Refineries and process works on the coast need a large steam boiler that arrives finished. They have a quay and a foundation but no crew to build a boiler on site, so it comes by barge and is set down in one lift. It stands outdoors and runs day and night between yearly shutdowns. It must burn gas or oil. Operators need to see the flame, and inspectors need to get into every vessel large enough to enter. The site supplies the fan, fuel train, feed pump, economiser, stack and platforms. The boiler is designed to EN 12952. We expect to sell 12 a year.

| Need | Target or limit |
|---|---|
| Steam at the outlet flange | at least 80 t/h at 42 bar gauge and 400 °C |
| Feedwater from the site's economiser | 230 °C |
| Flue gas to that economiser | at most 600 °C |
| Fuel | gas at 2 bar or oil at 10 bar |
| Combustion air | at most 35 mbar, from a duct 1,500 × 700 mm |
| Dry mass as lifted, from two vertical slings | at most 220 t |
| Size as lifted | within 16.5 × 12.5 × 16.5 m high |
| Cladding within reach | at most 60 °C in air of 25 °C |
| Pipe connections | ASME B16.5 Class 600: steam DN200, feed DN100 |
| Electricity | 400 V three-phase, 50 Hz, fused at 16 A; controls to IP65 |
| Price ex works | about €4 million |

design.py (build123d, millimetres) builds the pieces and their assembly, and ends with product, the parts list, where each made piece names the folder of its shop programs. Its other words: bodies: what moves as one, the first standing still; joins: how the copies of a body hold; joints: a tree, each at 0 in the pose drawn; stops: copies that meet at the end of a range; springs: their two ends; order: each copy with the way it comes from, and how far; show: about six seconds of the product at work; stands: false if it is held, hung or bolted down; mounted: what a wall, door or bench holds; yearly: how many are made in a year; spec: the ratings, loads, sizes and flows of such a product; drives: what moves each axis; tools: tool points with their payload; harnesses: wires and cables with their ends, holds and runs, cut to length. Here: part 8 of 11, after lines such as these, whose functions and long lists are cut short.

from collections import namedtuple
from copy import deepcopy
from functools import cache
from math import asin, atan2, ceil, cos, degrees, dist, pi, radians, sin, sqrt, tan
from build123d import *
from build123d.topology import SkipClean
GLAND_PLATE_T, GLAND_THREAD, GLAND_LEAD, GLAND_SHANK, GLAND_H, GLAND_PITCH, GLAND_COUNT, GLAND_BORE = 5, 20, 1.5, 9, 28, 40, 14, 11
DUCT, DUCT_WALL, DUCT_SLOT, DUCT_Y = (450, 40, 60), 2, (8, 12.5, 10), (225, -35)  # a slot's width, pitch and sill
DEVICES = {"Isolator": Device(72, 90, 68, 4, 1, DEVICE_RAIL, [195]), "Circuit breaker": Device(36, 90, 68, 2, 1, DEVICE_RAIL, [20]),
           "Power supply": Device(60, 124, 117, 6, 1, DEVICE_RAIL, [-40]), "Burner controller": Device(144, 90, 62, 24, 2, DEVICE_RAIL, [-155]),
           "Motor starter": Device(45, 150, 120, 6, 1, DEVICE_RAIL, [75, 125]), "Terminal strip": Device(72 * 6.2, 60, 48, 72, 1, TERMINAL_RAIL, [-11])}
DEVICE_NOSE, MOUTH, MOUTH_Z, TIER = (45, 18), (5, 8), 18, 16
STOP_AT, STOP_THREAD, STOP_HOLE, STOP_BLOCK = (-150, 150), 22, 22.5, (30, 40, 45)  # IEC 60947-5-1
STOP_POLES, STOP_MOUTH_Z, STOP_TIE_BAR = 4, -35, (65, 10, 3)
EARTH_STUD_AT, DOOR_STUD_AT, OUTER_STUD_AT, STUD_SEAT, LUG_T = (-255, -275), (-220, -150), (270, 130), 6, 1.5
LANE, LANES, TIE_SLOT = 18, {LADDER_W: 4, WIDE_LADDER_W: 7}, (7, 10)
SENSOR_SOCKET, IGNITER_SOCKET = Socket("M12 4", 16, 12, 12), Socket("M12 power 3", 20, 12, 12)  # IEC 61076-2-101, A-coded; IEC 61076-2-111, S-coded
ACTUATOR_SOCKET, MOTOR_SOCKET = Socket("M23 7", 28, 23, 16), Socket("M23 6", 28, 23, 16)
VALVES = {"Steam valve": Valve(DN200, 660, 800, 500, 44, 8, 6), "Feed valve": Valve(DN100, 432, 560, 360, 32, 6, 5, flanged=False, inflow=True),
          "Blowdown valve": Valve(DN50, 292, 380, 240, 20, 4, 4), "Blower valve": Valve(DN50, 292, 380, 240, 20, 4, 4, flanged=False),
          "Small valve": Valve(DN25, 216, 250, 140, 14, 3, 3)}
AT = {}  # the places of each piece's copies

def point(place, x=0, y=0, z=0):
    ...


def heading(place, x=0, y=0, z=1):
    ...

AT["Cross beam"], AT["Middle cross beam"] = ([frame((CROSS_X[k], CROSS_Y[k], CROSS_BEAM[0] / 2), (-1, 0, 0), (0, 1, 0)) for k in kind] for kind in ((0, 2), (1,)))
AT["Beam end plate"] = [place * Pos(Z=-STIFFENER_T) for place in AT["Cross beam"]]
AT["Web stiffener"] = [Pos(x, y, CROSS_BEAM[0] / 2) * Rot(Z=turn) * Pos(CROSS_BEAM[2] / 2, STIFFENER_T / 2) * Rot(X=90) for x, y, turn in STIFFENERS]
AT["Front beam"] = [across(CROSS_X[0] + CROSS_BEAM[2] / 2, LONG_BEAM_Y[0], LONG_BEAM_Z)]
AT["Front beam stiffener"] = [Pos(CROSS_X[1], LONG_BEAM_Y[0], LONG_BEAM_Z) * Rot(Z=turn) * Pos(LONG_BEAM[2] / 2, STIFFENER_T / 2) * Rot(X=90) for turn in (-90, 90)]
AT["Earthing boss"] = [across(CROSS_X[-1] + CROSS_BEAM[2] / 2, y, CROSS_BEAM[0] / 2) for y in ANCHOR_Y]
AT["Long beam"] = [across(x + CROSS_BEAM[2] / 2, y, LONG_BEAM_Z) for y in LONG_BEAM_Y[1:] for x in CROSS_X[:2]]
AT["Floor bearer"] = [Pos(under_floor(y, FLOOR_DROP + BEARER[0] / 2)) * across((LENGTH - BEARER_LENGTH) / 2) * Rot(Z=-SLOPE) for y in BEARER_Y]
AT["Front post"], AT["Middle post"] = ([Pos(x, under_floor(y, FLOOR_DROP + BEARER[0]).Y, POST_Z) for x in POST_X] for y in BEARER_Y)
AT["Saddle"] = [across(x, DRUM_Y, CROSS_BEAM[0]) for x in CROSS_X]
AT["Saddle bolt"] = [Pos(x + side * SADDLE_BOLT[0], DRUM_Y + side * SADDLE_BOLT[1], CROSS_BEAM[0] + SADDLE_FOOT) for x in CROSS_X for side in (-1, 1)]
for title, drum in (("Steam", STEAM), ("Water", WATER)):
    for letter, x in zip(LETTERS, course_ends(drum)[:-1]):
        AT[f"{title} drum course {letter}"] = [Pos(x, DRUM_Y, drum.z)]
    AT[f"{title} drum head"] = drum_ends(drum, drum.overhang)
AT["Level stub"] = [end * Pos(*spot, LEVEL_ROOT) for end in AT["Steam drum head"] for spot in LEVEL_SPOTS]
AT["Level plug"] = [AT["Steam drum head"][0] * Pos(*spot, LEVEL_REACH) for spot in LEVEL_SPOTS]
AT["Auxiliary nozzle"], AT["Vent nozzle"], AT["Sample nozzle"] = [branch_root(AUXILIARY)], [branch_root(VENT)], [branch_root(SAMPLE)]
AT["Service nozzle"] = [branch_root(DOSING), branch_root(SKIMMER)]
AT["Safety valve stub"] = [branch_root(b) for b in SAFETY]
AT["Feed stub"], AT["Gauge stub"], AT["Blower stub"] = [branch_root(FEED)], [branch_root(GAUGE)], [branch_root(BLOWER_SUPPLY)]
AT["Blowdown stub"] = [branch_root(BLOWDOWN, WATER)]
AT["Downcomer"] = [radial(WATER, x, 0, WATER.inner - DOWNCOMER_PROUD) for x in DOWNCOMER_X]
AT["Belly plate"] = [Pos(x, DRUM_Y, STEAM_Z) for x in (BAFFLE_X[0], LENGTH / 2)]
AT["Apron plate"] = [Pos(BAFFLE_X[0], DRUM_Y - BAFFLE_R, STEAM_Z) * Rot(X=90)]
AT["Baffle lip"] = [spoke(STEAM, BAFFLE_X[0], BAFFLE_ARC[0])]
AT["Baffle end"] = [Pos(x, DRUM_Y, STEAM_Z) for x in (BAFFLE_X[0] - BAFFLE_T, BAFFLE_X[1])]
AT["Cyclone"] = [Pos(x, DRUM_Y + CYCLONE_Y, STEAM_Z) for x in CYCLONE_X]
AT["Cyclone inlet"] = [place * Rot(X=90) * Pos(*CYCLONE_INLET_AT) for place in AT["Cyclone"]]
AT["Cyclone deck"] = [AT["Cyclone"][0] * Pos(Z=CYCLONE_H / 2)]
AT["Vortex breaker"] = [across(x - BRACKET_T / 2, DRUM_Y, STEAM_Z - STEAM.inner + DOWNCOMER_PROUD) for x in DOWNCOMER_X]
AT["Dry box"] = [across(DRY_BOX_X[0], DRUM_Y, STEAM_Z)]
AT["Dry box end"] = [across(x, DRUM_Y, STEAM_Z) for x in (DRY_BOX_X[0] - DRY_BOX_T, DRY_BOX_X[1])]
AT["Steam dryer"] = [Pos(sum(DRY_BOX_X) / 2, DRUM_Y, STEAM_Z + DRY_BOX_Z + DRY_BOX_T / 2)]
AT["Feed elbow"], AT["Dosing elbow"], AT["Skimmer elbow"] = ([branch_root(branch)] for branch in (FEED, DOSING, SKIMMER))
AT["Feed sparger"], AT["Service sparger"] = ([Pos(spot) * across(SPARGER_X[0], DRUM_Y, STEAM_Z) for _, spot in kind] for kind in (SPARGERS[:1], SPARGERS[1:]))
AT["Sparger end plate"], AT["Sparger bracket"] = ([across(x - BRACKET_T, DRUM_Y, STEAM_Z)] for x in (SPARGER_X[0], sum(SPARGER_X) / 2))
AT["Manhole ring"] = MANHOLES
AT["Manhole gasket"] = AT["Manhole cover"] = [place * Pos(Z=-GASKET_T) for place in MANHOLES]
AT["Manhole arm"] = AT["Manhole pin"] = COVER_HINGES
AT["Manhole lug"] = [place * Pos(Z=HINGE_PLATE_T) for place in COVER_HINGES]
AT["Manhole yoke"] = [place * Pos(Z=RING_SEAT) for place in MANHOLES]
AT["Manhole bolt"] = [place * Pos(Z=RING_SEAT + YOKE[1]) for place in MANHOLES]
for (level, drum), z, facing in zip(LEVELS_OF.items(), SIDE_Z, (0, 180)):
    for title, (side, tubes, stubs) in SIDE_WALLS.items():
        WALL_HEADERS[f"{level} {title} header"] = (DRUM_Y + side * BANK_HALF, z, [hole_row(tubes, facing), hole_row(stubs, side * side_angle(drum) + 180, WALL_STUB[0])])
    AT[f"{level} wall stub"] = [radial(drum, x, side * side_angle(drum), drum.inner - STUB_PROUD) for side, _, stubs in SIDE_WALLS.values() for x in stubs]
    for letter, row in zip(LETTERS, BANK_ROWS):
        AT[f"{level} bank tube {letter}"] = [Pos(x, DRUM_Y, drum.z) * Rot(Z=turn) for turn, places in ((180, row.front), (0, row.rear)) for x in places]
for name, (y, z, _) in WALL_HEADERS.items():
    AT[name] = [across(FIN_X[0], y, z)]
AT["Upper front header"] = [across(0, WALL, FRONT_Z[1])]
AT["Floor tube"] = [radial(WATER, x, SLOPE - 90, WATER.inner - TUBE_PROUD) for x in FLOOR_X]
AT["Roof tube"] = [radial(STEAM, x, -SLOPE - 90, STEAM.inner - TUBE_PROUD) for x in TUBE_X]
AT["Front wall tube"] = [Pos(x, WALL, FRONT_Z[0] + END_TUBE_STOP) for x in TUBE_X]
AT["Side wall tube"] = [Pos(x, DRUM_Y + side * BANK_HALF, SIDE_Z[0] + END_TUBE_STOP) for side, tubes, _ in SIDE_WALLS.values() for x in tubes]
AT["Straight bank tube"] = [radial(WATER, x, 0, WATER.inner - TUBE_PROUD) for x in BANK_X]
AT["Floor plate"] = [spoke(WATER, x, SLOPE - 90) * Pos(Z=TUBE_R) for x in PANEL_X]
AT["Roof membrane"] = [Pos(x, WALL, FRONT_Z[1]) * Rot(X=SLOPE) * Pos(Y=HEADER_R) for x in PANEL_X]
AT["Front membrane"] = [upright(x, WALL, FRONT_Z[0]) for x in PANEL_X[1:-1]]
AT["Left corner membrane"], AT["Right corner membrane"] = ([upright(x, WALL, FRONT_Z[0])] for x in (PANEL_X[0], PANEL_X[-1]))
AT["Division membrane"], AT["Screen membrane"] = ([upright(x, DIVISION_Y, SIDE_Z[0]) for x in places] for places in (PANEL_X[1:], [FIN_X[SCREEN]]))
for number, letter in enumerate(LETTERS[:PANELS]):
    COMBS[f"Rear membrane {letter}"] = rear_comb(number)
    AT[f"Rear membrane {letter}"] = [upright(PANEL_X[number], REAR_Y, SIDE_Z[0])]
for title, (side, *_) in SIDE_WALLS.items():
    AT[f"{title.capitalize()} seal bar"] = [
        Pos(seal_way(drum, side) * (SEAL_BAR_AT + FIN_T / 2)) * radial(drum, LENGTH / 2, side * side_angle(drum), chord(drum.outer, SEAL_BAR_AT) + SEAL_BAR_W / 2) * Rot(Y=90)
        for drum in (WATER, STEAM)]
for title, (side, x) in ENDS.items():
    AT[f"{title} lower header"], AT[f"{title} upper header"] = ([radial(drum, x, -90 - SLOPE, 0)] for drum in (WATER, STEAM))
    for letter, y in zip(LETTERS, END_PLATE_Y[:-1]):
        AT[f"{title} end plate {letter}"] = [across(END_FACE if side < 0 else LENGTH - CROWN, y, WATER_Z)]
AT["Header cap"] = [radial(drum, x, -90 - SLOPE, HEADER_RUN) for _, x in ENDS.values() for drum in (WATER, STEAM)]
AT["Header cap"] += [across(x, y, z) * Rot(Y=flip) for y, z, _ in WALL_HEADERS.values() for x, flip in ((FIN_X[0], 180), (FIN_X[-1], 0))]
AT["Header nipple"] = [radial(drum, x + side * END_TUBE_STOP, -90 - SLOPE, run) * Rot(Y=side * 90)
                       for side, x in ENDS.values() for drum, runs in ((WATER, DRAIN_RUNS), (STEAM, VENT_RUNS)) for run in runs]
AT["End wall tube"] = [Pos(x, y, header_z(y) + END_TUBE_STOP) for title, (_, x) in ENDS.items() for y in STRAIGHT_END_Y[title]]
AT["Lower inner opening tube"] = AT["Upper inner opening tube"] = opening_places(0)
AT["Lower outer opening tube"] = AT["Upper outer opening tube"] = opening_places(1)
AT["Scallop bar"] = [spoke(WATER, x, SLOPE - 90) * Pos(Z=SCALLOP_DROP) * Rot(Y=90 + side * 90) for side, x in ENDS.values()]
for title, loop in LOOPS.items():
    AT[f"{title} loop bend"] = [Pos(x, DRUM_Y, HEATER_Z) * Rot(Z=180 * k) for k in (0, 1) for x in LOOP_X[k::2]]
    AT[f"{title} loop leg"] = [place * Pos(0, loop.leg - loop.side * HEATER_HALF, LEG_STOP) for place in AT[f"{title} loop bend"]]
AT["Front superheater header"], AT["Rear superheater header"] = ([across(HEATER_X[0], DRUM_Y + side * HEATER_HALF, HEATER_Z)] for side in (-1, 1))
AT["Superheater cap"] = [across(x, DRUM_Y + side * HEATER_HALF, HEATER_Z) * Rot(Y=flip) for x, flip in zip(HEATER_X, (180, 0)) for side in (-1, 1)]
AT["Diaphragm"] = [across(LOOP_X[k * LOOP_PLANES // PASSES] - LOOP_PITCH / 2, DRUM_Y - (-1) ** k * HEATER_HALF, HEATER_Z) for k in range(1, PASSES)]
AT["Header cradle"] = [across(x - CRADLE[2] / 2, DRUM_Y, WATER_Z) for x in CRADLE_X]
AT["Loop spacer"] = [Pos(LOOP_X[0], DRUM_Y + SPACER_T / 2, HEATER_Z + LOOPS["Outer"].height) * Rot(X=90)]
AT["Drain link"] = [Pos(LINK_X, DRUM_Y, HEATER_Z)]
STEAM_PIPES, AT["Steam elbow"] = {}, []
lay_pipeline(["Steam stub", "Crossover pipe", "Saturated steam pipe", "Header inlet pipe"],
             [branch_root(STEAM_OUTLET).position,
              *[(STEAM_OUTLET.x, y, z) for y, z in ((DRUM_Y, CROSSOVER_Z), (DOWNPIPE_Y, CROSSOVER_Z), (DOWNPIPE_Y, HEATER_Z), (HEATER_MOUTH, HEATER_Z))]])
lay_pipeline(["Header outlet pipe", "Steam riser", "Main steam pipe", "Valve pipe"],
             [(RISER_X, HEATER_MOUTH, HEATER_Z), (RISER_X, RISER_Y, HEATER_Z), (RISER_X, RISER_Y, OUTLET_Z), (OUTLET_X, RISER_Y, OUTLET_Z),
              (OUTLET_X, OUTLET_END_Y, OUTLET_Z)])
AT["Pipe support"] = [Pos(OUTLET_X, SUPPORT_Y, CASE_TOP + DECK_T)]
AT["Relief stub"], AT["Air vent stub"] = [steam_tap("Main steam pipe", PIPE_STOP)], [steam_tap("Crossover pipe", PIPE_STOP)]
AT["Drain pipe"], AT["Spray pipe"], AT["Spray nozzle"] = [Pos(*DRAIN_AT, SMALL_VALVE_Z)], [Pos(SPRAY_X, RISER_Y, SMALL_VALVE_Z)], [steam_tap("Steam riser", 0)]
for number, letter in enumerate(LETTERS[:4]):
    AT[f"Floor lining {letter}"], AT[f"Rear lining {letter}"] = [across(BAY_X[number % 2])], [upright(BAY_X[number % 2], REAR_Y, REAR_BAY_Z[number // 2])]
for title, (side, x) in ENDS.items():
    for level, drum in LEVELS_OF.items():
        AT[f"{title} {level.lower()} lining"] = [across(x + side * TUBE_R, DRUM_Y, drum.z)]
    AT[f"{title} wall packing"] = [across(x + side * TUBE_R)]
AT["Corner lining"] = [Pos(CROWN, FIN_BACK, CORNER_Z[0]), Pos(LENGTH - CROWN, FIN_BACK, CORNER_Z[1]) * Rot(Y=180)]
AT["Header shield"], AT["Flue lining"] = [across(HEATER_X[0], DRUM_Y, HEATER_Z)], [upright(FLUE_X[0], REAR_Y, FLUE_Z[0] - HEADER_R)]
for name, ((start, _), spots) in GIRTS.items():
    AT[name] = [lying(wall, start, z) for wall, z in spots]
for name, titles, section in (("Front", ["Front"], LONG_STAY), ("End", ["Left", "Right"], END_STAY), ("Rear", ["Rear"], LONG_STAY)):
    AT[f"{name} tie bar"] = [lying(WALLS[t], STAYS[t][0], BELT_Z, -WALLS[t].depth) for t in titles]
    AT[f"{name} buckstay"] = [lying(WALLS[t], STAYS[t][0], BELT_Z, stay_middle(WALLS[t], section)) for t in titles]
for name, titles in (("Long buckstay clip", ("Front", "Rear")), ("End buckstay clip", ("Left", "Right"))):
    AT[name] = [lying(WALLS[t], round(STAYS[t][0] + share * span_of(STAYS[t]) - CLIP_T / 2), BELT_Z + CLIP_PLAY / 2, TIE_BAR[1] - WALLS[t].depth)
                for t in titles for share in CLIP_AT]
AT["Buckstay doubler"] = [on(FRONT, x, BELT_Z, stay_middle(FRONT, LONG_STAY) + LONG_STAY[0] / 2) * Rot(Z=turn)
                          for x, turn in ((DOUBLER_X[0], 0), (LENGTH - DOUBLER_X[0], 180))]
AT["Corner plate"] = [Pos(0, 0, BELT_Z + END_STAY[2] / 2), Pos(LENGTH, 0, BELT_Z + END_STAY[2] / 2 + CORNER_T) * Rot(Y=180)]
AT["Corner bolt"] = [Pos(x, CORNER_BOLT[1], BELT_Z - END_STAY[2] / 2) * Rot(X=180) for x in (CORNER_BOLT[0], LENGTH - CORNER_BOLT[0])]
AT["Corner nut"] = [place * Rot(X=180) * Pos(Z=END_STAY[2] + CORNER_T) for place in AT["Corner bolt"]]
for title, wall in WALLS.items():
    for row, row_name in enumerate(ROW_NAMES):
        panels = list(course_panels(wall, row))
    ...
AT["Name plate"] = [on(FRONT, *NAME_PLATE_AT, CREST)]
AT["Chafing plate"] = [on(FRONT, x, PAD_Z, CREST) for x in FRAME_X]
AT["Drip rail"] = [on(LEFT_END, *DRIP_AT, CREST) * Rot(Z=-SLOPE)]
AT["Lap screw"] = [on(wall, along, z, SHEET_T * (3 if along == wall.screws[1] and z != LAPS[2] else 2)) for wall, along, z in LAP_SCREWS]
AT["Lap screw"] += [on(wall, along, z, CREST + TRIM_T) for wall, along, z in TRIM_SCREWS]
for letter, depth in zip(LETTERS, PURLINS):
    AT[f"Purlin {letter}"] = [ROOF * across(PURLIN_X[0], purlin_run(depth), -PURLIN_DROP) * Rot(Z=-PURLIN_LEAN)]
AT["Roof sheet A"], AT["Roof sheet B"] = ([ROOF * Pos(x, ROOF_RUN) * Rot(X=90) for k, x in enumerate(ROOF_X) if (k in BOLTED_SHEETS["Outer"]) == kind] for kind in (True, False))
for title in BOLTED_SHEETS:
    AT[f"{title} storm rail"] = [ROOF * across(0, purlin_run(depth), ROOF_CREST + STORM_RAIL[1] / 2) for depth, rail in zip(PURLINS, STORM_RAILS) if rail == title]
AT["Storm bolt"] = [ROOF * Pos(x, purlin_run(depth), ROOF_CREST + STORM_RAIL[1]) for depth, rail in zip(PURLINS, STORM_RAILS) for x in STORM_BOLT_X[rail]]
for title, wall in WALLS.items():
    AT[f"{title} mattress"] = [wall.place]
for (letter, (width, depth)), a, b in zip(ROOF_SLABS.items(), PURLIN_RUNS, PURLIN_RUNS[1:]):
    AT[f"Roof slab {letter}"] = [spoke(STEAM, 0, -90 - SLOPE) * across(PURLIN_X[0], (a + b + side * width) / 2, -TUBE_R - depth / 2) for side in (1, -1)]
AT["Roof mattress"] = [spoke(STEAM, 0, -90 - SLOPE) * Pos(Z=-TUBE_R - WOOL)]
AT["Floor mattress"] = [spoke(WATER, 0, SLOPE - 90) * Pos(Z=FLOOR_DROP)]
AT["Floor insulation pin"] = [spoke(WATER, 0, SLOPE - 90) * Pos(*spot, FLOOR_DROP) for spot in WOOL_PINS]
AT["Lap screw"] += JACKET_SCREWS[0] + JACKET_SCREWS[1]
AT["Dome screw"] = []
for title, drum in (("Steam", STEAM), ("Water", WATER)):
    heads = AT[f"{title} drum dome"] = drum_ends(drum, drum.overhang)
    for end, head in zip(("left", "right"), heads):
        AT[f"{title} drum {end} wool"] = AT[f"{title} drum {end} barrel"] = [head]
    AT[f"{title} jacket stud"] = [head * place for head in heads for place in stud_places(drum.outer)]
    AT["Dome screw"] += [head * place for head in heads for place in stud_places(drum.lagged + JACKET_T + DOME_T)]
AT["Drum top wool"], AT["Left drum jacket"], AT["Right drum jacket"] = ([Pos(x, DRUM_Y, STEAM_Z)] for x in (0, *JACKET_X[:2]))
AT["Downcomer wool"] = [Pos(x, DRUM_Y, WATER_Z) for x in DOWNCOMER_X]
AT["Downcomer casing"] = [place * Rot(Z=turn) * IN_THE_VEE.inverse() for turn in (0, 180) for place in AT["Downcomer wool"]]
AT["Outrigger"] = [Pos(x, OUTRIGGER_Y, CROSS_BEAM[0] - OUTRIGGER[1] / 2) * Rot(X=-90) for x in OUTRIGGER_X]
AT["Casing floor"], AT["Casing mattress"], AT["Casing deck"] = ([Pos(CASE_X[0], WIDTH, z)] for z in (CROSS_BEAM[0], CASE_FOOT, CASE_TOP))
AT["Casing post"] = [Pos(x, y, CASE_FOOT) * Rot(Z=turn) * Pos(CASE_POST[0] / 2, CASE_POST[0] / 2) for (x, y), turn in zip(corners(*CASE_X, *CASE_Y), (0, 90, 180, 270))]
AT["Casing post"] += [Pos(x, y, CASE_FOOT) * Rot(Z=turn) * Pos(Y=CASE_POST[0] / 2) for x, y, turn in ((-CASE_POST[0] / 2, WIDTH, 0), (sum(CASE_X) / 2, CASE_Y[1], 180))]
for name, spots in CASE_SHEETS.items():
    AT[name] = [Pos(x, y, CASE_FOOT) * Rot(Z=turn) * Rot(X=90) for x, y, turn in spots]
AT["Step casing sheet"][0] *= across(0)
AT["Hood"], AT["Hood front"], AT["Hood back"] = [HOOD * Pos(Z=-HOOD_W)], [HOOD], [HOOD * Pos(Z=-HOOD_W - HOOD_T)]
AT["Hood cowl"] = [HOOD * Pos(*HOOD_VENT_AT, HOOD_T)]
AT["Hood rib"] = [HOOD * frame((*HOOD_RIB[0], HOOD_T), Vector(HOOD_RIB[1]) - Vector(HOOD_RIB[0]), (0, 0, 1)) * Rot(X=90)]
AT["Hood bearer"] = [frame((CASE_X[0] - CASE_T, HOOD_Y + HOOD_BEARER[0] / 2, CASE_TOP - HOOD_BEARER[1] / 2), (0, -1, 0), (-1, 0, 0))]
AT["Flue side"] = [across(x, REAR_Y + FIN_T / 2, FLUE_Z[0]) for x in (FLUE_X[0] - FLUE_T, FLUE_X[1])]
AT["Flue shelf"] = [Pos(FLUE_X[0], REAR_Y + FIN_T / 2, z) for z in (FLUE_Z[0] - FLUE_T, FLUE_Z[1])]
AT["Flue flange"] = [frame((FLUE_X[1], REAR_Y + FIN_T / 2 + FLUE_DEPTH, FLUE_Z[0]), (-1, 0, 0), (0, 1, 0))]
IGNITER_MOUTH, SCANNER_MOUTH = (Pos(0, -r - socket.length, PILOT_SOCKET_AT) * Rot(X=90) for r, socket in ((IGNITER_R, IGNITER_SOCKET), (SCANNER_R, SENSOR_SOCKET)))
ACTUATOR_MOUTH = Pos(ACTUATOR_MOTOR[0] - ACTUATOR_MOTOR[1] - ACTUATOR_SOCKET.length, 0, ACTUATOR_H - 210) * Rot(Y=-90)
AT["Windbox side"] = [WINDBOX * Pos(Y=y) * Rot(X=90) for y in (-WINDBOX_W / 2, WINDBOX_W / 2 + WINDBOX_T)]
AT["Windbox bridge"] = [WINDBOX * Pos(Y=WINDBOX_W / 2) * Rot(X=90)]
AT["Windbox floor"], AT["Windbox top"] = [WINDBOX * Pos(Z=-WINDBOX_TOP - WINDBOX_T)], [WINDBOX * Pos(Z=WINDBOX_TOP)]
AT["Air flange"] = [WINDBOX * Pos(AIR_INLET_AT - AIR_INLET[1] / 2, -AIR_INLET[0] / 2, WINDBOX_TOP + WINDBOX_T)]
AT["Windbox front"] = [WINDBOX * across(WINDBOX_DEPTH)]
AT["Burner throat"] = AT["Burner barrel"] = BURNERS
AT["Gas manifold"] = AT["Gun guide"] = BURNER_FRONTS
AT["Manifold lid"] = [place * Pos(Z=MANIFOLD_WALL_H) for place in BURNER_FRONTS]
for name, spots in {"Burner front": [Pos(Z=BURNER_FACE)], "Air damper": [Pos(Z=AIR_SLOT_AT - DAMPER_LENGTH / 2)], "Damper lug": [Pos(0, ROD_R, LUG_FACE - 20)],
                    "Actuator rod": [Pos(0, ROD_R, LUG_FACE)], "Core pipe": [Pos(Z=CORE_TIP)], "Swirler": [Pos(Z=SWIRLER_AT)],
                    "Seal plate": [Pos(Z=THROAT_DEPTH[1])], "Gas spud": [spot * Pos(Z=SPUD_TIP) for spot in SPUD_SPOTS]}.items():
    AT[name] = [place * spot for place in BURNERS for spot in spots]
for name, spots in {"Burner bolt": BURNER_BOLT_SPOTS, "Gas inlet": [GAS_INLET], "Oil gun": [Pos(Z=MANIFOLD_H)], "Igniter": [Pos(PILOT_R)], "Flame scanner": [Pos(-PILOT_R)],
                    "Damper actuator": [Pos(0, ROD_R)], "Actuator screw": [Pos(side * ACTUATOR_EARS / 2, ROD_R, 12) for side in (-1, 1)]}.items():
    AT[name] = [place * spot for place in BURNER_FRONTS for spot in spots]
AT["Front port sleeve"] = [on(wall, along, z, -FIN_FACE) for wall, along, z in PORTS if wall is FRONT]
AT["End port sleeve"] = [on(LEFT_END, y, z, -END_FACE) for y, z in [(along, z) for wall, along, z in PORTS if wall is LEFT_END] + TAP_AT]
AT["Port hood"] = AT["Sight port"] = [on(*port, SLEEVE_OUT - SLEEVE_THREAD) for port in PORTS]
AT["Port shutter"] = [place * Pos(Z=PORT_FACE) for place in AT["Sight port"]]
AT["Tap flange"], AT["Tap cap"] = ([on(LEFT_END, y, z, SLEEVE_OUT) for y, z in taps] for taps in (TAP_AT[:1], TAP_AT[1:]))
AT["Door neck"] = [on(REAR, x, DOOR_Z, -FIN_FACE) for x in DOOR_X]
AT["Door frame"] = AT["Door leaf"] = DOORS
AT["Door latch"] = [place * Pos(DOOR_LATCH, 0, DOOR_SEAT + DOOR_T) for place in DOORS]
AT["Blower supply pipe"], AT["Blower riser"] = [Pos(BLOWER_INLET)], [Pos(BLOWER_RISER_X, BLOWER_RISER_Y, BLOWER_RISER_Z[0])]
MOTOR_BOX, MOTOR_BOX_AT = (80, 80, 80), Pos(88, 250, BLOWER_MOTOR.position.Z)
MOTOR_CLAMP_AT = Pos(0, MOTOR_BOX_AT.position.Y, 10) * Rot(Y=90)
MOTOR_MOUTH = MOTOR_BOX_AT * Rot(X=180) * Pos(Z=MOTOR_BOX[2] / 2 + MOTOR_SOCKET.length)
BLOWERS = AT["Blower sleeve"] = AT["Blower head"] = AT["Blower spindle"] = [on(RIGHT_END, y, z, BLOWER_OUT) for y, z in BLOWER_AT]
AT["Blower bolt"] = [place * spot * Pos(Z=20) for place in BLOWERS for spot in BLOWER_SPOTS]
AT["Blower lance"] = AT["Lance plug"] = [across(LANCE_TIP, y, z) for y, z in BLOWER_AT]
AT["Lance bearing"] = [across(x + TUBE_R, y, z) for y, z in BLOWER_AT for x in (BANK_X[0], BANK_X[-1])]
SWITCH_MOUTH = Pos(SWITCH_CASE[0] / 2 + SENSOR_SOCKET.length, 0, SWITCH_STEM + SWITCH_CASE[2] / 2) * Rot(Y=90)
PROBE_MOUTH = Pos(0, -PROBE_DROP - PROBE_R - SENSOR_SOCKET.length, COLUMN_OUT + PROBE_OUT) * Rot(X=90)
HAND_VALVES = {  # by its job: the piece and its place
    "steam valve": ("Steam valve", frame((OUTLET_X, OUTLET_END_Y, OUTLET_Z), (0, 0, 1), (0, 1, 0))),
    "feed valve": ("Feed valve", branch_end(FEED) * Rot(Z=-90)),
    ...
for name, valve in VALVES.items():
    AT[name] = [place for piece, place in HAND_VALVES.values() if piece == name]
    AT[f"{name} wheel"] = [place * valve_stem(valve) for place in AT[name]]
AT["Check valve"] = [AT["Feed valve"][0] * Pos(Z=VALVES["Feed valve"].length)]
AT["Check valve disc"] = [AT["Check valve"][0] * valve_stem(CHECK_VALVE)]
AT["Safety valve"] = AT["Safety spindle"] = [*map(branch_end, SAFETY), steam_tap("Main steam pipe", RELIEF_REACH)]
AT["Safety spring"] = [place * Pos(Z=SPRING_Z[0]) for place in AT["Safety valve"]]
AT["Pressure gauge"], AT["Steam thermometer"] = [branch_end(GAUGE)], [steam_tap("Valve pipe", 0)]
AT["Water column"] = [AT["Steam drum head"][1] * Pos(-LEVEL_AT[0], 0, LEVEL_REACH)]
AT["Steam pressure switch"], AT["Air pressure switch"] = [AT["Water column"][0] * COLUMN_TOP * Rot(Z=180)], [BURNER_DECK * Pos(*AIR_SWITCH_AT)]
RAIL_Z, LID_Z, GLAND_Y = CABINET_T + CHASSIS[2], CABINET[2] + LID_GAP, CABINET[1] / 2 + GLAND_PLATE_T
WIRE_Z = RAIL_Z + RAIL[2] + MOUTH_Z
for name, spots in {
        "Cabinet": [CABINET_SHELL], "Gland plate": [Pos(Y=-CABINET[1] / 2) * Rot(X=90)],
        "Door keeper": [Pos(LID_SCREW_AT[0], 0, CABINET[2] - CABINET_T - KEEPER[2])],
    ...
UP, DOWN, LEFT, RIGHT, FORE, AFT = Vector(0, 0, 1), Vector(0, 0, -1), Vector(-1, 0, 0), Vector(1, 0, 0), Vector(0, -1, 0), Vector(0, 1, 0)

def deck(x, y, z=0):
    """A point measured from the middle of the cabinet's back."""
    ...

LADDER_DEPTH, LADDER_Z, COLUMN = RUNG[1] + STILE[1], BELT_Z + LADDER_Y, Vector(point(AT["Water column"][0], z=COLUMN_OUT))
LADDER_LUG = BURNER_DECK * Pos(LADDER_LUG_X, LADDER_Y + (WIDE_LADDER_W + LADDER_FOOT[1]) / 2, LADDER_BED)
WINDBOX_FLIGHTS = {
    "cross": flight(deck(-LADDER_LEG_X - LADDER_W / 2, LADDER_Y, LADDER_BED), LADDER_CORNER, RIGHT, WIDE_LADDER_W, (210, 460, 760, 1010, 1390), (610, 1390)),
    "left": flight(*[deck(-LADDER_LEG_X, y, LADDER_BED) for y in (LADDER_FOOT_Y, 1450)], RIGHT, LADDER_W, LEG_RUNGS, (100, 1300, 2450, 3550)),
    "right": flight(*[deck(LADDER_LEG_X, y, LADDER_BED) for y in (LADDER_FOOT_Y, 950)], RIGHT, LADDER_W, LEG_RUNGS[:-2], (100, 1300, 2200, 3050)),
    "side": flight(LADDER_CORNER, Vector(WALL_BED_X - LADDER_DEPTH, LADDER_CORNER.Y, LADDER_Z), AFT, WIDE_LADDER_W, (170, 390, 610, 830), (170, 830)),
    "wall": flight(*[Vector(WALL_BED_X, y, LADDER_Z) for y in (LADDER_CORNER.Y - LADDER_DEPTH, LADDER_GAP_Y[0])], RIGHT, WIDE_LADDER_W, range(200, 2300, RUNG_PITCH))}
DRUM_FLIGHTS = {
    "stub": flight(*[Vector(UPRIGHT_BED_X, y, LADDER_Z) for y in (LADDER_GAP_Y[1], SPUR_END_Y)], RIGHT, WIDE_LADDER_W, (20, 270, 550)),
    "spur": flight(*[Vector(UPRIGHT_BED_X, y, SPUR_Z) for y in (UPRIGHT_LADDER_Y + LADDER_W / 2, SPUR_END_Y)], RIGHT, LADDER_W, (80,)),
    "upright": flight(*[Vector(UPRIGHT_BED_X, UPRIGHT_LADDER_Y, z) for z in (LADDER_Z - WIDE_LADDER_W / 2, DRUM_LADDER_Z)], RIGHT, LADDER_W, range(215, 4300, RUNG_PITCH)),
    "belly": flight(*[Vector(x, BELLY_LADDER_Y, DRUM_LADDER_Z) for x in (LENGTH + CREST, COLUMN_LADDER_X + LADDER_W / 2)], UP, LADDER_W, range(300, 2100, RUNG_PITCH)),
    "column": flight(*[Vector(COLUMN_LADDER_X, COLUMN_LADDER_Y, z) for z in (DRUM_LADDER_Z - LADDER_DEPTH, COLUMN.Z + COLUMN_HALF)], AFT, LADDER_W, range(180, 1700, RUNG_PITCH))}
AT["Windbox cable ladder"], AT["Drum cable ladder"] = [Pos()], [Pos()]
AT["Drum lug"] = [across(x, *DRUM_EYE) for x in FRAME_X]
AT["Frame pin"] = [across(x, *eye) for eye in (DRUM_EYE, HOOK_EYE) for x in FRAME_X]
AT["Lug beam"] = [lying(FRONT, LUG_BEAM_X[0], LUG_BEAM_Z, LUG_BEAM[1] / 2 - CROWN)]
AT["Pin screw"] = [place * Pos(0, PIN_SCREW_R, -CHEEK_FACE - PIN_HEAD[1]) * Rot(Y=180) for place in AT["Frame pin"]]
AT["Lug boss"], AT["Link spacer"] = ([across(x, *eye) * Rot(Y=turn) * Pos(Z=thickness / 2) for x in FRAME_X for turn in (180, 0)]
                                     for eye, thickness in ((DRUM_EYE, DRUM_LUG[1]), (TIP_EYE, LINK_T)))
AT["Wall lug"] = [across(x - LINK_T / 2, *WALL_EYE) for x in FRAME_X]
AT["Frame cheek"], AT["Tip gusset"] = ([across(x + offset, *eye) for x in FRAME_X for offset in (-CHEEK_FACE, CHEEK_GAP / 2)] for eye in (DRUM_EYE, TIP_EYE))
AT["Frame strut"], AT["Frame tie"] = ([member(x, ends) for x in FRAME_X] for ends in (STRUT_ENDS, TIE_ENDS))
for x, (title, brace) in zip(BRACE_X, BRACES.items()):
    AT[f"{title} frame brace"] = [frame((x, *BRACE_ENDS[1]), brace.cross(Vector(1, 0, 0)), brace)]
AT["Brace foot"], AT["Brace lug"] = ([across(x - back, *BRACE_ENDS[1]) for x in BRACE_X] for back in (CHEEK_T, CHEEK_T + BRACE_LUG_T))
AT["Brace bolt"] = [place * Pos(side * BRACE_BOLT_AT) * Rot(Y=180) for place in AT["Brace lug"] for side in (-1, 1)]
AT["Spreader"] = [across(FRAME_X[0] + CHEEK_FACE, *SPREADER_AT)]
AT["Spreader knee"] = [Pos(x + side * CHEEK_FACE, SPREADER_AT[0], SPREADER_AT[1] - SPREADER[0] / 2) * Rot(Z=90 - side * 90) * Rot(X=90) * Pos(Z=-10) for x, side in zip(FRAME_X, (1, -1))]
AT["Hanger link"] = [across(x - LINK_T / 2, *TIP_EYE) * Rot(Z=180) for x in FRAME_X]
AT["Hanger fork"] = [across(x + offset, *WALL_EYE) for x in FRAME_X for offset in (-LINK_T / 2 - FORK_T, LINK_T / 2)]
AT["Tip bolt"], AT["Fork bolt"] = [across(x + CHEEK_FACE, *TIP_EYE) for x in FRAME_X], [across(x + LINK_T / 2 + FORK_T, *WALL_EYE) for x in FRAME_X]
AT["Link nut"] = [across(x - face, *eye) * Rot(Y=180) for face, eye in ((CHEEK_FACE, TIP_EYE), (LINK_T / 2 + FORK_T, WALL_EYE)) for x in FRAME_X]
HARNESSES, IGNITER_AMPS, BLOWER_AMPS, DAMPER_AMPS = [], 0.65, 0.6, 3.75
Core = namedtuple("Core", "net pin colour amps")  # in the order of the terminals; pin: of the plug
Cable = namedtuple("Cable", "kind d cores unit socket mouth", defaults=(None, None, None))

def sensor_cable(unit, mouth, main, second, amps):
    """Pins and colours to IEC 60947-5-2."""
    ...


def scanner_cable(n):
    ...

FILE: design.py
def damper_cable(n):
    cores = [Core("+24V SENSORS", 3, "brown", 0.05), Core("0V", 4, "blue", 0.05), Core(f"DAMPER {n} M1", 1, "red", DAMPER_AMPS), Core(f"DAMPER {n} M2", 2, "black", DAMPER_AMPS),
             Core(f"DAMPER {n} WIPER", 5, "white", 0.01), Core(f"DAMPER {n} OPEN", 6, "grey", 0.02), Core(f"DAMPER {n} SHUT", 7, "violet", 0.02)]
    return Cable("7x1.5 screened cable", 11, cores, f"Damper actuator-{n}", ACTUATOR_SOCKET, ACTUATOR_MOUTH)


def igniter_cable(n):
    cores = [Core(f"IGNITER {n} L", 1, "brown", IGNITER_AMPS), Core(f"IGNITER {n} N", 3, "blue", IGNITER_AMPS), Core("PE", "PE", "green-yellow", 0)]
    return Cable("3x1.5 silicone cable", 10, cores, f"Igniter-{n}", IGNITER_SOCKET, IGNITER_MOUTH)


def blower_cable(n):
    cores = [Core(f"BLOWER {n} U", 1, "brown", BLOWER_AMPS), Core(f"BLOWER {n} V", 2, "black", BLOWER_AMPS), Core(f"BLOWER {n} W", 6, "grey", BLOWER_AMPS),
             Core("PE", "PE", "green-yellow", 0), Core(f"CAM {n} FEED", 4, "red 0.75 mm2", 0.02), Core(f"CAM {n}", 5, "white 0.75 mm2", 0.02)]
    return Cable("4x1.5 silicone motor cable with a screened pair", 11, cores, f"Blower head-{n}", MOTOR_SOCKET, MOTOR_MOUTH)


def site_cable(kind, d, nets, colours, amps):
    return Cable(kind, d, [Core(net, k, *core) for k, (net, *core) in enumerate(zip(nets, colours, amps), 1)])


PHASES, TRIPS, SIGNALS = ("L1", "L2", "L3"), ("TRIP 1 IN", "TRIP 1 OUT", "TRIP 2 IN", "TRIP 2 OUT"), ("BUS A", "BUS B", "DEMAND +", "DEMAND -")
SUPPLY, SUPPLY_AMPS = [f"SUPPLY {net}" for net in (*PHASES, "N")], (3.5, 1.2, 1.2, 2.3)
CABLES = {  # in the order of the glands: 24 V on the left, mains on the right
    "Air pressure": sensor_cable("Air pressure switch-1", SWITCH_MOUTH, "AIR PROVED", "AIR OFF", 0.05),
    "Upper scanner": scanner_cable(2), "Upper damper": damper_cable(2),
    "Site signals": site_cable("4x0.75 screened cable, twisted in pairs", 9.8, SIGNALS, ("white", "brown", "grey", "pink"), [0.02] * 4),
    "Site trip": site_cable("4x1.5 rubber cable", 10.5, TRIPS, ("brown", "black", "grey", "white"), [1] * 4),
    "Lower scanner": scanner_cable(1), "Lower damper": damper_cable(1),
    "Low water": sensor_cable("Water column-1", PROBE_MOUTH, "LEVEL SAFE", "LEVEL TEST", 0.1),
    "Steam pressure": sensor_cable("Steam pressure switch-1", SWITCH_MOUTH, "STEAM HIGH", "STEAM SAFE", 0.05),
    "Lower igniter": igniter_cable(1),
    "Site supply": site_cable("5x2.5 cable", 11, [*SUPPLY, "PE"], ("brown", "black", "grey", "blue", "green-yellow"), [*SUPPLY_AMPS, 0]),
    "Lower blower": blower_cable(1), "Upper blower": blower_cable(2), "Upper igniter": igniter_cable(2)}

# The terminal strip from the left: each group with its nets. Terminals of one net are bridged, and the earth terminals clamp on the rail
STRIP = [("Earth", ["PE"]), *[(name, [core.net for core in cable.cores]) for name, cable in CABLES.items()], ("Live", ["L 230"] * 3), ("Neutral", ["N 230"] * 3)]
FIRST_POLE = {name: sum(len(nets) for _, nets in STRIP[:k]) for k, (name, _) in enumerate(STRIP)}


def pole_spot(copy, pole, side, tier=0):
    """The middle of a mouth in a device's upper (1) or lower (-1) face."""
    name, _, number = copy.rpartition("-")
    device = DEVICES[name]
    return Vector(device.spots[int(number) - 1] + (pole + 0.5 - device.poles / 2) * device.width / device.poles, device.rail + side * device.height / 2, WIRE_Z + tier * TIER)


def clamps(copy, spots, out):
    """An end with a ferrule in each of these mouths, by the names of its pins."""
    middle = sum(spots.values(), Vector()) / len(spots)
    return {"on": copy, "by": "ferrule", "at": list(deck(*middle)), "out": list(out), "pins": {pin: list(deck(*spot)) for pin, spot in spots.items()}}


def lead(points, radius):
    """The free length of a run from the first point to the last round the corners between, and the points by which it is led."""
    if len(points) == 2:
        return [ceil(round((points[1] - points[0]).length, 1))]
    line, length = [], sum((b - a).length for a, b in zip(points, points[1:]))
    for before, corner, after in zip(points, points[1:], points[2:]):
        back, on_to = (before - corner).normalized(), (after - corner).normalized()
        turn = pi - radians(back.get_angle(on_to))
        setback = radius * tan(turn / 2)
        length += radius * turn - 2 * setback
        line.append(corner + (back + on_to).normalized() * radius * (1 / cos(turn / 2) - 1))
    return [ceil(length), *[[round(v, 1) for v in spot] for spot in line]]


# ---- Field cables, held on every rung by ties of coated stainless steel

CABLE_BEND, PLUG_STRAIGHT, STRIP_OUT, HOP, GROWTH_BOW, OPEN_END = 75, 90, 20, 18, 50, 150
PLUG_REACH = {SENSOR_SOCKET: 40, IGNITER_SOCKET: 46, ACTUATOR_SOCKET: 64, MOTOR_SOCKET: 64}
Hold = namedtuple("Hold", "way copy at along")


def ties(cable, name, lane, first=0, last=None):
    """On the rungs of a flight from the first to the last, in either direction; lanes count to the left of its run."""
    ladder_name, (place, _, _, rungs, _) = ("Windbox", WINDBOX_FLIGHTS[name]) if name in WINDBOX_FLIGHTS else ("Drum", DRUM_FLIGHTS[name])
    last = len(rungs) - 1 if last is None else last
    way = 1 if last >= first else -1
    return [Hold("tie", f"{ladder_name} cable ladder-1", Vector(point(place, lane * LANE, cable.d / 2, rungs[k])), Vector(heading(place)) * way)
            for k in range(first, last + way, way)]


def bend_corners(start, way, end, arrival):
    """None on a straight; else where the two headings cross."""
    return [] if abs(way.dot(arrival)) > 0.5 else [start + way * (end - start).dot(way)]

def field_cable(name, route):
    """route: holds, and the corners round which the cable is led between them; where it has none, it goes straight on or turns once."""
    cable, number = CABLES[name], list(CABLES).index(name)
    gland = AT["Cable gland"][number]
    poles = {str(k + 1): pole_spot("Terminal strip-1", FIRST_POLE[name] + k, -1) for k in range(len(cable.cores))}
    jacket, grip = (Vector(point(gland, z=z)) for z in (-GLAND_SHANK - STRIP_OUT, GLAND_H / 2))
    ends = {"terminals": clamps("Terminal strip-1", poles, DOWN), "jacket": {"by": "strip", "at": list(jacket), "along": list(DOWN)}}
    holds = {"gland": {"by": f"Cable gland-{number + 1}", "at": list(grip), "along": list(DOWN)}}
    run, spot, way, bends = ["jacket", *lead([jacket, grip], 0), "gland"], grip, DOWN, []
    for step in route:
        if isinstance(step, Hold):
            along = step.along * (-1 if (step.at - spot).dot(step.along) < 0 else 1)
            holds[f"hold {len(holds)}"] = {step.way: step.copy, "at": list(step.at), "along": list(along)}
            sweep = min(abs((step.at - spot).dot(axis)) for axis in (way, along)) if spot is grip else CABLE_BEND
            run += [*lead([spot, *(bends or bend_corners(spot, way, step.at, along)), step.at], sweep), list(holds)[-1]]
            spot, way, bends = step.at, along, []
        else:
            bends.append(step)
    if cable.unit:
        mouth = socket_place(cable)
        ends["unit"] = {"on": cable.unit, "by": cable.socket.plug, "at": point(mouth), "out": heading(mouth), "row": heading(mouth, 1, 0, 0)}
        run += [*lead([spot, *bends, plug_tail(cable)], CABLE_BEND), "unit"]
    else:
        ends["unit"] = {"by": "open", "at": list(spot + way * OPEN_END), "out": list(-way)}
        run += [OPEN_END, "unit"]
    size = cable.kind.split()[0].partition("x")[2]
    HARNESSES.append({
        "name": name, "after": "Steam pressure switch-1", "ends": ends, "holds": holds, "runs": [["terminals", ceil(dist(ends["terminals"]["at"], jacket)), "jacket"], run],
        "wires": [[core.net, f"terminals.{k}", f"jacket.{k}", core.colour if "mm2" in core.colour else f"{size} mm2 {core.colour}", core.amps] for k, core in enumerate(cable.cores, 1)],
        "cables": [{"kind": cable.kind, "d": cable.d, "from": "jacket", "to": "unit",
                    "cores": [[core.net, str(k), str(core.pin), core.colour, core.amps] for k, core in enumerate(cable.cores, 1)]}]})


def socket_place(cable):
    piece, _, number = cable.unit.rpartition("-")
    return AT[piece][int(number) - 1] * cable.mouth


def plug_tail(cable, further=0):
    return Vector(point(socket_place(cable), z=PLUG_REACH[cable.socket] + further))


def to_plug(cable, last, ahead, straight):
    """From the last tie on so far, and across to the plug's axis."""
    return [last.at + last.along * ahead, plug_tail(cable, straight)]


def windbox_route(name, cross, leg, lane, rungs, ahead=0, straight=PLUG_STRAIGHT):
    """cross: its lane and its rungs under the cabinet; then along a leg to its unit, or to the leg's foot. Going down on the right, it steps over the water column's cables."""
    cable = CABLES[name]
    under, along = ties(cable, "cross", *cross), ties(cable, leg, lane, *rungs)
    hop = [bend_corners(under[-1].at, AFT, along[0].at, DOWN)[0] + RIGHT * HOP] if leg == "right" and along[0].at.Z < LADDER_Z else []
    return under + hop + along + (to_plug(cable, along[-1], ahead, straight) if cable.unit else [])


def wall_route(cable, lane, first):
    """Round the windbox and under the buckstay, with a bow of slack where the end wall grows."""
    near = ties(cable, "cross", lane, first) + ties(cable, "side", lane) + ties(cable, "wall", lane)
    far = ties(cable, "stub", lane, 0, 1)
    return [*near, (near[-1].at + far[0].at) / 2 + RIGHT * GROWTH_BOW, *far]


def column_route(name, lane, first, rise, side, top, ahead):
    """lane, rise and side: its lanes along the wall, up it, and from there on; first and top: its first and last rung."""
    cable = CABLES[name]
    up, out = ties(cable, "upright", rise), ties(cable, "belly", side)
    route = [*wall_route(cable, lane, first), *up, up[-1].at + UP * 140, out[0].at + LEFT * 100,
             *out, *ties(cable, "column", side, 0, top)]
    return route + to_plug(cable, route[-1], ahead, 100)


def blower_route(n, lane):
    """It steps over the water column's cables, and hangs behind the downcomer from the last rung to the clamp on the blower."""
    cable, clamp = CABLES[f"{('Lower', 'Upper')[n - 1]} blower"], BLOWERS[n - 1] * MOTOR_CLAMP_AT
    route = wall_route(cable, lane, 3)
    if n == 1:
        last = ties(cable, "stub", -1, 2)[0]
        route += [(route[-1].at + last.at) / 2 + RIGHT * 1.5 * HOP, last]
    else:
        up = ties(cable, "upright", -1.5, 0, 10)
        route += [bend_corners(route[-1].at, AFT, up[0].at, UP)[0] + RIGHT * HOP, *up, *ties(cable, "spur", 0.5)]
    return [*route, (route[-1].at + clamp.position) / 2 + DOWN * GROWTH_BOW, Hold("by", cable.unit, clamp.position, AFT), clamp.position + AFT * MOTOR_BOX_AT.position.X]


# Laid from the outer glands inward
for name, route in {
        "Air pressure": windbox_route("Air pressure", (3, 0, 0), "left", -1.5, (6, 8), 150, 110),
        "Upper scanner": windbox_route("Upper scanner", (2, 0, 0), "left", -0.5, (6, 11), 100),
        "Upper damper": windbox_route("Upper damper", (1, 0, 0), "left", 1.5, (6, 13), 200),
        "Site signals": windbox_route("Site signals", (0, 0, 0), "left", 1.5, (5, 0)),
        "Site trip": windbox_route("Site trip", (-1, 0, 0), "left", 0.5, (5, 0)),
        "Lower scanner": windbox_route("Lower scanner", (-2, 1, 0), "left", -0.5, (5, 3), 240),
        "Lower damper": windbox_route("Lower damper", (-3, 1, 0), "left", -1.5, (5, 5), 240),
        "Low water": column_route("Low water", -3, 2, 0.5, 0.5, 2, 100), "Steam pressure": column_route("Steam pressure", -2, 3, 1.5, -0.5, 6, 250),
        "Upper igniter": windbox_route("Upper igniter", (3, 3, 3), "right", 1.5, (6, 11), 100),
        "Upper blower": blower_route(2, 2), "Lower blower": blower_route(1, 1),
        "Site supply": windbox_route("Site supply", (0, 3, 3), "right", -1.5, (5, 0)),
        "Lower igniter": windbox_route("Lower igniter", (-1, 3, 3), "right", 1.5, (5, 3), 250)}.items():
    field_cable(name, route)


# ---- In the cabinet: single cores with ferrules, one to a clamp, in the colours of IEC 60204-1

WIRE_BEND, FERRULE_REACH, BREAKOUT_PITCH, MAINS_Z, CONTROL_Z = 14, 5, 50, 40, 62
POWER, NEUTRAL, MAINS, MAINS_NEUTRAL, EARTH = "2.5 mm2 black", "2.5 mm2 light blue", "1.5 mm2 black", "1.5 mm2 light blue", "1.5 mm2 green-yellow"
DC_SUPPLY, DC_MOTOR, DC_SIGNAL, INTERLOCK, BOND = "2.5 mm2 dark blue", "1.5 mm2 dark blue", "0.75 mm2 dark blue", "0.75 mm2 orange", "4 mm2 green-yellow flex"
Clamps = namedtuple("Clamps", "copy side tier poles")  # neighbouring clamps whose wires enter the duct together


def strip_clamps(group, *poles):
    return Clamps("Terminal strip-1", 1, 0, [FIRST_POLE[group] + k for k in poles])


def clamp_end(copy, side, tier, poles):
    return clamps(copy, {str(k): pole_spot(copy, pole, side, tier) for k, pole in enumerate(poles, 1)}, UP * side)


def branch(group, duct, level):
    """From behind the ferrules through the nearest slot to the middle of the duct."""
    (copy, side, tier, poles), y, pitch = group, DUCT_Y[duct - 1], DUCT_SLOT[1]
    tail = sum((pole_spot(copy, pole, side, tier) for pole in poles), Vector()) / len(poles) + Vector(0, side * FERRULE_REACH)
    slot = round(tail.X / pitch) * pitch
    return [tail, Vector(slot, y - side * (DUCT[1] / 2 + FERRULE_REACH), level), Vector(slot, y, level)]


def dressed(start, corners, end):
    return {"via": [start, *lead([deck(*spot) for spot in corners], WIRE_BEND), end], "dressed": True}


def duct_loom(name, duct, level, span, groups, wires):
    """A trunk along this span of the duct, at this height. Each group's branch turns toward its wires' other ends, and joins the next breakout."""
    ways, breakout = {key: branch(group, duct, level) for key, group in groups.items()}, {}
    pairs = [[pin.rpartition(".")[0] for pin in wire[1:3]] for wire in wires]
    for key, (_, _, entry) in ways.items():
        pull = sum(ways[other][-1].X - entry.X for both in pairs if key in both for other in both)
        places = [x for x in range(span[0], span[1] + 1, BREAKOUT_PITCH) if abs(x - entry.X) > WIRE_BEND]
        breakout[key] = min(places, key=lambda x: ((x - entry.X) * pull < 0, abs(x - entry.X)))
    trunk = sorted(set(breakout.values()))
    holds = {f"breakout {k}": {"at": list(deck(x, DUCT_Y[duct - 1], level)), "along": list(AFT)} for k, x in enumerate(trunk, 1)}
    node = dict(zip(trunk, holds))
    runs = [{"via": [node[a], b - a, node[b]], "dressed": True, "in": f"Wiring duct-{duct}"} for a, b in zip(trunk, trunk[1:])]
    runs += [dressed(key, [*way, Vector(breakout[key], way[-1].Y, level)], node[breakout[key]]) for key, way in ways.items()]
    HARNESSES.append({"name": name, "after": "Terminal strip-1", "ends": {key: clamp_end(*group) for key, group in groups.items()}, "holds": holds, "runs": runs, "wires": wires})


def links(nets, start, first, end, other, wire, amps):
    """These nets from one group to another, each from the given pin on."""
    return [[net, f"{start}.{first + k}", f"{end}.{other + k}", wire, amps] for k, net in enumerate(nets)]


def pair(live, neutral, start, first, end, other, amps):
    return links([live], start, first, end, other, MAINS, amps) + links([neutral], start, first + 1, end, other + 1, MAINS_NEUTRAL, amps)


def nets(cable, count):
    return [core.net for core in CABLES[cable].cores[:count]]


def in_pairs(name, copy, side, *poles):
    """The heavier wires pass the slots two by two."""
    return {f"{name} {k // 2 + 1}": Clamps(copy, side, 0, poles[k:k + 2]) for k in range(0, len(poles), 2)}


def paired(name, pole):
    return f"{name} {pole // 2 + 1}.{pole % 2 + 1}"


# Upper duct: the phases loop from starter to starter, and L1 goes on to the circuit breaker
duct_loom("Mains feed", 1, MAINS_Z, (50, 150), {
    **in_pairs("isolator", "Isolator-1", 1, *range(4)), **in_pairs("right starter", "Motor starter-2", 1, *range(6)),
    **in_pairs("left starter", "Motor starter-1", 1, *range(2, 6)), "breaker": Clamps("Circuit breaker-1", 1, 0, range(2))}, [
    *[[net, paired("isolator", k), paired("right starter", 3 + k), POWER, SUPPLY_AMPS[k]] for k, net in enumerate(PHASES)],
    *[[net, paired("right starter", k), paired("left starter", 1 + k), POWER, SUPPLY_AMPS[k] - BLOWER_AMPS] for k, net in enumerate(PHASES)],
    ["L1", paired("left starter", 0), "breaker.1", POWER, SUPPLY_AMPS[3]], ["N", paired("isolator", 3), "breaker.2", NEUTRAL, SUPPLY_AMPS[3]]])
DC_ENDS = {"supply": Clamps("Power supply-1", 1, 0, (4, 5)), "controller": Clamps("Burner controller-1", 1, 0, (18, 19))}
HARNESSES.append({"name": "24 V feed", "after": "Terminal strip-1", "ends": {key: clamp_end(*group) for key, group in DC_ENDS.items()},
                  "runs": [dressed("supply", branch(DC_ENDS["supply"], 1, MAINS_Z) + branch(DC_ENDS["controller"], 1, MAINS_Z)[::-1], "controller")],
                  "wires": links(("+24V", "0V"), "supply", 1, "controller", 1, DC_SUPPLY, 8.5)})

# Lower duct: mains on its floor, and 24 V in front
duct_loom("Mains loom", 2, MAINS_Z, (0, 150), {
    **in_pairs("site", "Terminal strip-1", 1, *strip_clamps("Site supply", 0, 1, 2, 3).poles), "earth": strip_clamps("Site supply", 4),
    **in_pairs("isolator", "Isolator-1", -1, *range(4)), "breaker": Clamps("Circuit breaker-1", -1, 0, range(2)),
    "live": strip_clamps("Live", 0, 1, 2), "neutral": strip_clamps("Neutral", 0, 1, 2), "supply": Clamps("Power supply-1", -1, 0, range(4)),
    "controller": Clamps("Burner controller-1", -1, 0, (18, 19)), "relays": Clamps("Burner controller-1", -1, 0, range(20, 24)),
    "igniter 1": strip_clamps("Lower igniter", 0, 1, 2), "igniter 2": strip_clamps("Upper igniter", 0, 1),
    **{f"starter {n}": Clamps(f"Motor starter-{n}", -1, 0, range(3)) for n in (1, 2)},
    "blower 1": strip_clamps("Lower blower", 0, 1, 2), "blower 2": strip_clamps("Upper blower", 0, 1, 2)}, [
    *[[net, paired("site", k), paired("isolator", k), POWER if k < len(PHASES) else NEUTRAL, SUPPLY_AMPS[k]] for k, net in enumerate(SUPPLY)],
    *[wire for k, (end, amps) in enumerate((("controller", 2 * IGNITER_AMPS), ("supply", 1), ("breaker", SUPPLY_AMPS[3])), 1)
      for wire in (["L 230", f"live.{k}", f"{end}.1", MAINS, amps], ["N 230", f"neutral.{k}", f"{end}.2", MAINS_NEUTRAL, amps])],
    ["PE", "supply.3", "igniter 1.3", EARTH, 0], ["0V>PE", "supply.4", "earth.1", EARTH, 0],
    *pair(*nets("Lower igniter", 2), "relays", 1, "igniter 1", 1, IGNITER_AMPS), *pair(*nets("Upper igniter", 2), "relays", 3, "igniter 2", 1, IGNITER_AMPS),
    *links(nets("Lower blower", 3), "starter 1", 1, "blower 1", 1, MAINS, BLOWER_AMPS), *links(nets("Upper blower", 3), "starter 2", 1, "blower 2", 1, MAINS, BLOWER_AMPS)])

# The controller's inputs and outputs from the left, in two tiers: each group of the strip with the cores that are not fed by a bridge
CONTROLS = [[("Air pressure", 0), ("Upper scanner", 2), ("Lower scanner", 2), ("Site signals", 0), ("Low water", 2), ("Steam pressure", 2)],
            [("Upper damper", 2), ("Lower damper", 2), ("Site trip", 0), ("Lower blower", 4), ("Upper blower", 4)]]
SENSOR_AMPS = sum(cable.cores[0].amps for cable in CABLES.values() if cable.cores[0].net == "+24V SENSORS")


def control_loom():
    groups, wires = {}, []
    for tier, row in enumerate(CONTROLS):
        pole = 0
        for name, first in row:
            cores = CABLES[name].cores[first:]
            groups[name], groups[f"{name} io"] = strip_clamps(name, *range(first, first + len(cores))), Clamps("Burner controller-1", -1, tier, range(pole, pole + len(cores)))
            wires += [[core.net, f"{name} io.{k}", f"{name}.{k}", INTERLOCK if core.net in TRIPS else DC_MOTOR if core.amps > 1 else DC_SIGNAL,
                       round(SENSOR_AMPS, 1) if core.net in ("+24V SENSORS", "0V") else core.amps] for k, core in enumerate(cores, 1)]
            pole += len(cores)
    groups["coils"] = Clamps("Burner controller-1", -1, 1, range(pole, pole + 4))
    for n in (1, 2):
        groups[f"starter {n}"] = Clamps(f"Motor starter-{n}", -1, 0, (4, 5))
        wires += links((f"BLOWER {n} RUN", "0V"), "coils", 2 * n - 1, f"starter {n}", 1, DC_SIGNAL, 0.1)
    duct_loom("Control loom", 2, CONTROL_Z, (-150, 100), groups, wires)


control_loom()

# ---- To the door and the earth studs. Both wires to the door hang in a loop beside the hinge, long enough for its full swing

STOP_LOOP, BOND_LOOP, STOP_TAIL, BOND_TAIL, BOX_BOND, STRAP, TIE_OUT, TIE_Z = 420, 380, 39, 50, 130, 215, 4, 70
STOP_CLAMPS, BOND_CLAMP = Clamps("Burner controller-1", 1, 0, range(6, 10)), strip_clamps("Earth", 0)
STOP_MOUTHS = {str(k + 1): Vector(STOP_AT[0] - STOP_BLOCK[0] / 2, STOP_AT[1] + (k + 0.5 - STOP_POLES / 2) * STOP_BLOCK[1] / STOP_POLES, LID_Z + STOP_MOUTH_Z)
               for k in range(STOP_POLES)}

# Each is tied to the last finger of a duct, and the button's wires to the bar of its contact block as well
STOP_TIE, BOND_TIE = (Vector(-TIE_OUT - DUCT[0] / 2, y + side * (DUCT[1] / 2 - DUCT_WALL - TIE_OUT), TIE_Z) for y, side in zip(DUCT_Y, (1, -1)))

DOOR_TIE = Vector(STOP_AT[0] - STOP_TIE_BAR[0] + 2 * TIE_OUT, STOP_AT[1], LID_Z + STOP_MOUTH_Z + MOUTH[0] - TIE_OUT)
STOP_WAY = branch(STOP_CLAMPS, 1, MAINS_Z)


def tie(copy, spot, along):
    return {"tie": copy, "at": list(deck(*spot)), "along": list(along)}


def ring(copy, place, out):
    """Under the nut of a stud that stands along Z of place."""
    return {"on": copy, "by": "ring M6", "at": point(place, z=STUD_SEAT), "out": list(out), "row": heading(place)}


def led_by(*spots):
    return [list(deck(*spot)) for spot in spots]


HARNESSES += [
    {"name": "Stop button", "after": "Terminal strip-1",
     "ends": {"controller": clamp_end(*STOP_CLAMPS), "button": clamps("Stop contact-1", STOP_MOUTHS, FORE)},
     "holds": {"duct": tie("Wiring duct-1", STOP_TIE, RIGHT), "door": tie("Stop contact-1", DOOR_TIE, AFT)},
     "runs": [dressed("controller", [*STOP_WAY, Vector(STOP_TIE.X, STOP_TIE.Y, MAINS_Z), STOP_TIE], "duct"),
              {"via": ["duct", STOP_LOOP, *led_by((-240, 200, 115), (-250, 60, 135), (-255, 110, 170)), "door"], "cover": "spiral"}, ["door", STOP_TAIL, "button"]],
     "wires": links(("STOP 1 FEED", "STOP 1", "STOP 2 FEED", "STOP 2"), "controller", 1, "button", 1, f"{DC_SIGNAL} flex", 0.02)},
    {"name": "Door earth", "after": "Terminal strip-1",
     "ends": {"terminal": clamp_end(*BOND_CLAMP), "stud": ring("Earth stud-1", AT["Earth stud"][0], DOWN)},
     "holds": {"duct": tie("Wiring duct-2", BOND_TIE, RIGHT)},
     "runs": [["terminal", BOND_TAIL, "duct"], ["duct", BOND_LOOP, *led_by((-240, -100, 115), (-240, -240, 155)), "stud"]],
     "wires": [["PE", "terminal.1", "stud.1", BOND, 0]]},
    {"name": "Cabinet earth", "after": "@wired plate",
     "ends": {"terminal": clamp_end(*BOND_CLAMP._replace(side=-1)), "stud": ring("Earth stud-2", AT["Earth stud"][1], UP)},
     "runs": [["terminal", BOX_BOND, "stud"]], "wires": [["PE", "terminal.1", "stud.1", BOND, 0]]},
    {"name": "Ladder earth", "after": "Steam pressure switch-1",
     "ends": {"cabinet": ring("Earth stud-3", AT["Earth stud"][2], AFT), "ladder": ring("Windbox cable ladder-1", LADDER_LUG, UP)},
     "runs": [["cabinet", STRAP, "ladder"]], "wires": [["PE", "cabinet.1", "ladder.1", "16 mm2 green-yellow", 0]]}]


# ---------------------------------------------------------------- Flows

def flow(medium, bar, bore, inlet, outlet, **more):
    return {"of": medium, "bar": bar, "bore": bore, "in": point(inlet, z=-10), "out": point(outlet, z=-10), **more}


def valve_mouth(name):
    piece, place = HAND_VALVES[name]
    return place * Pos(Z=VALVES[piece].length)
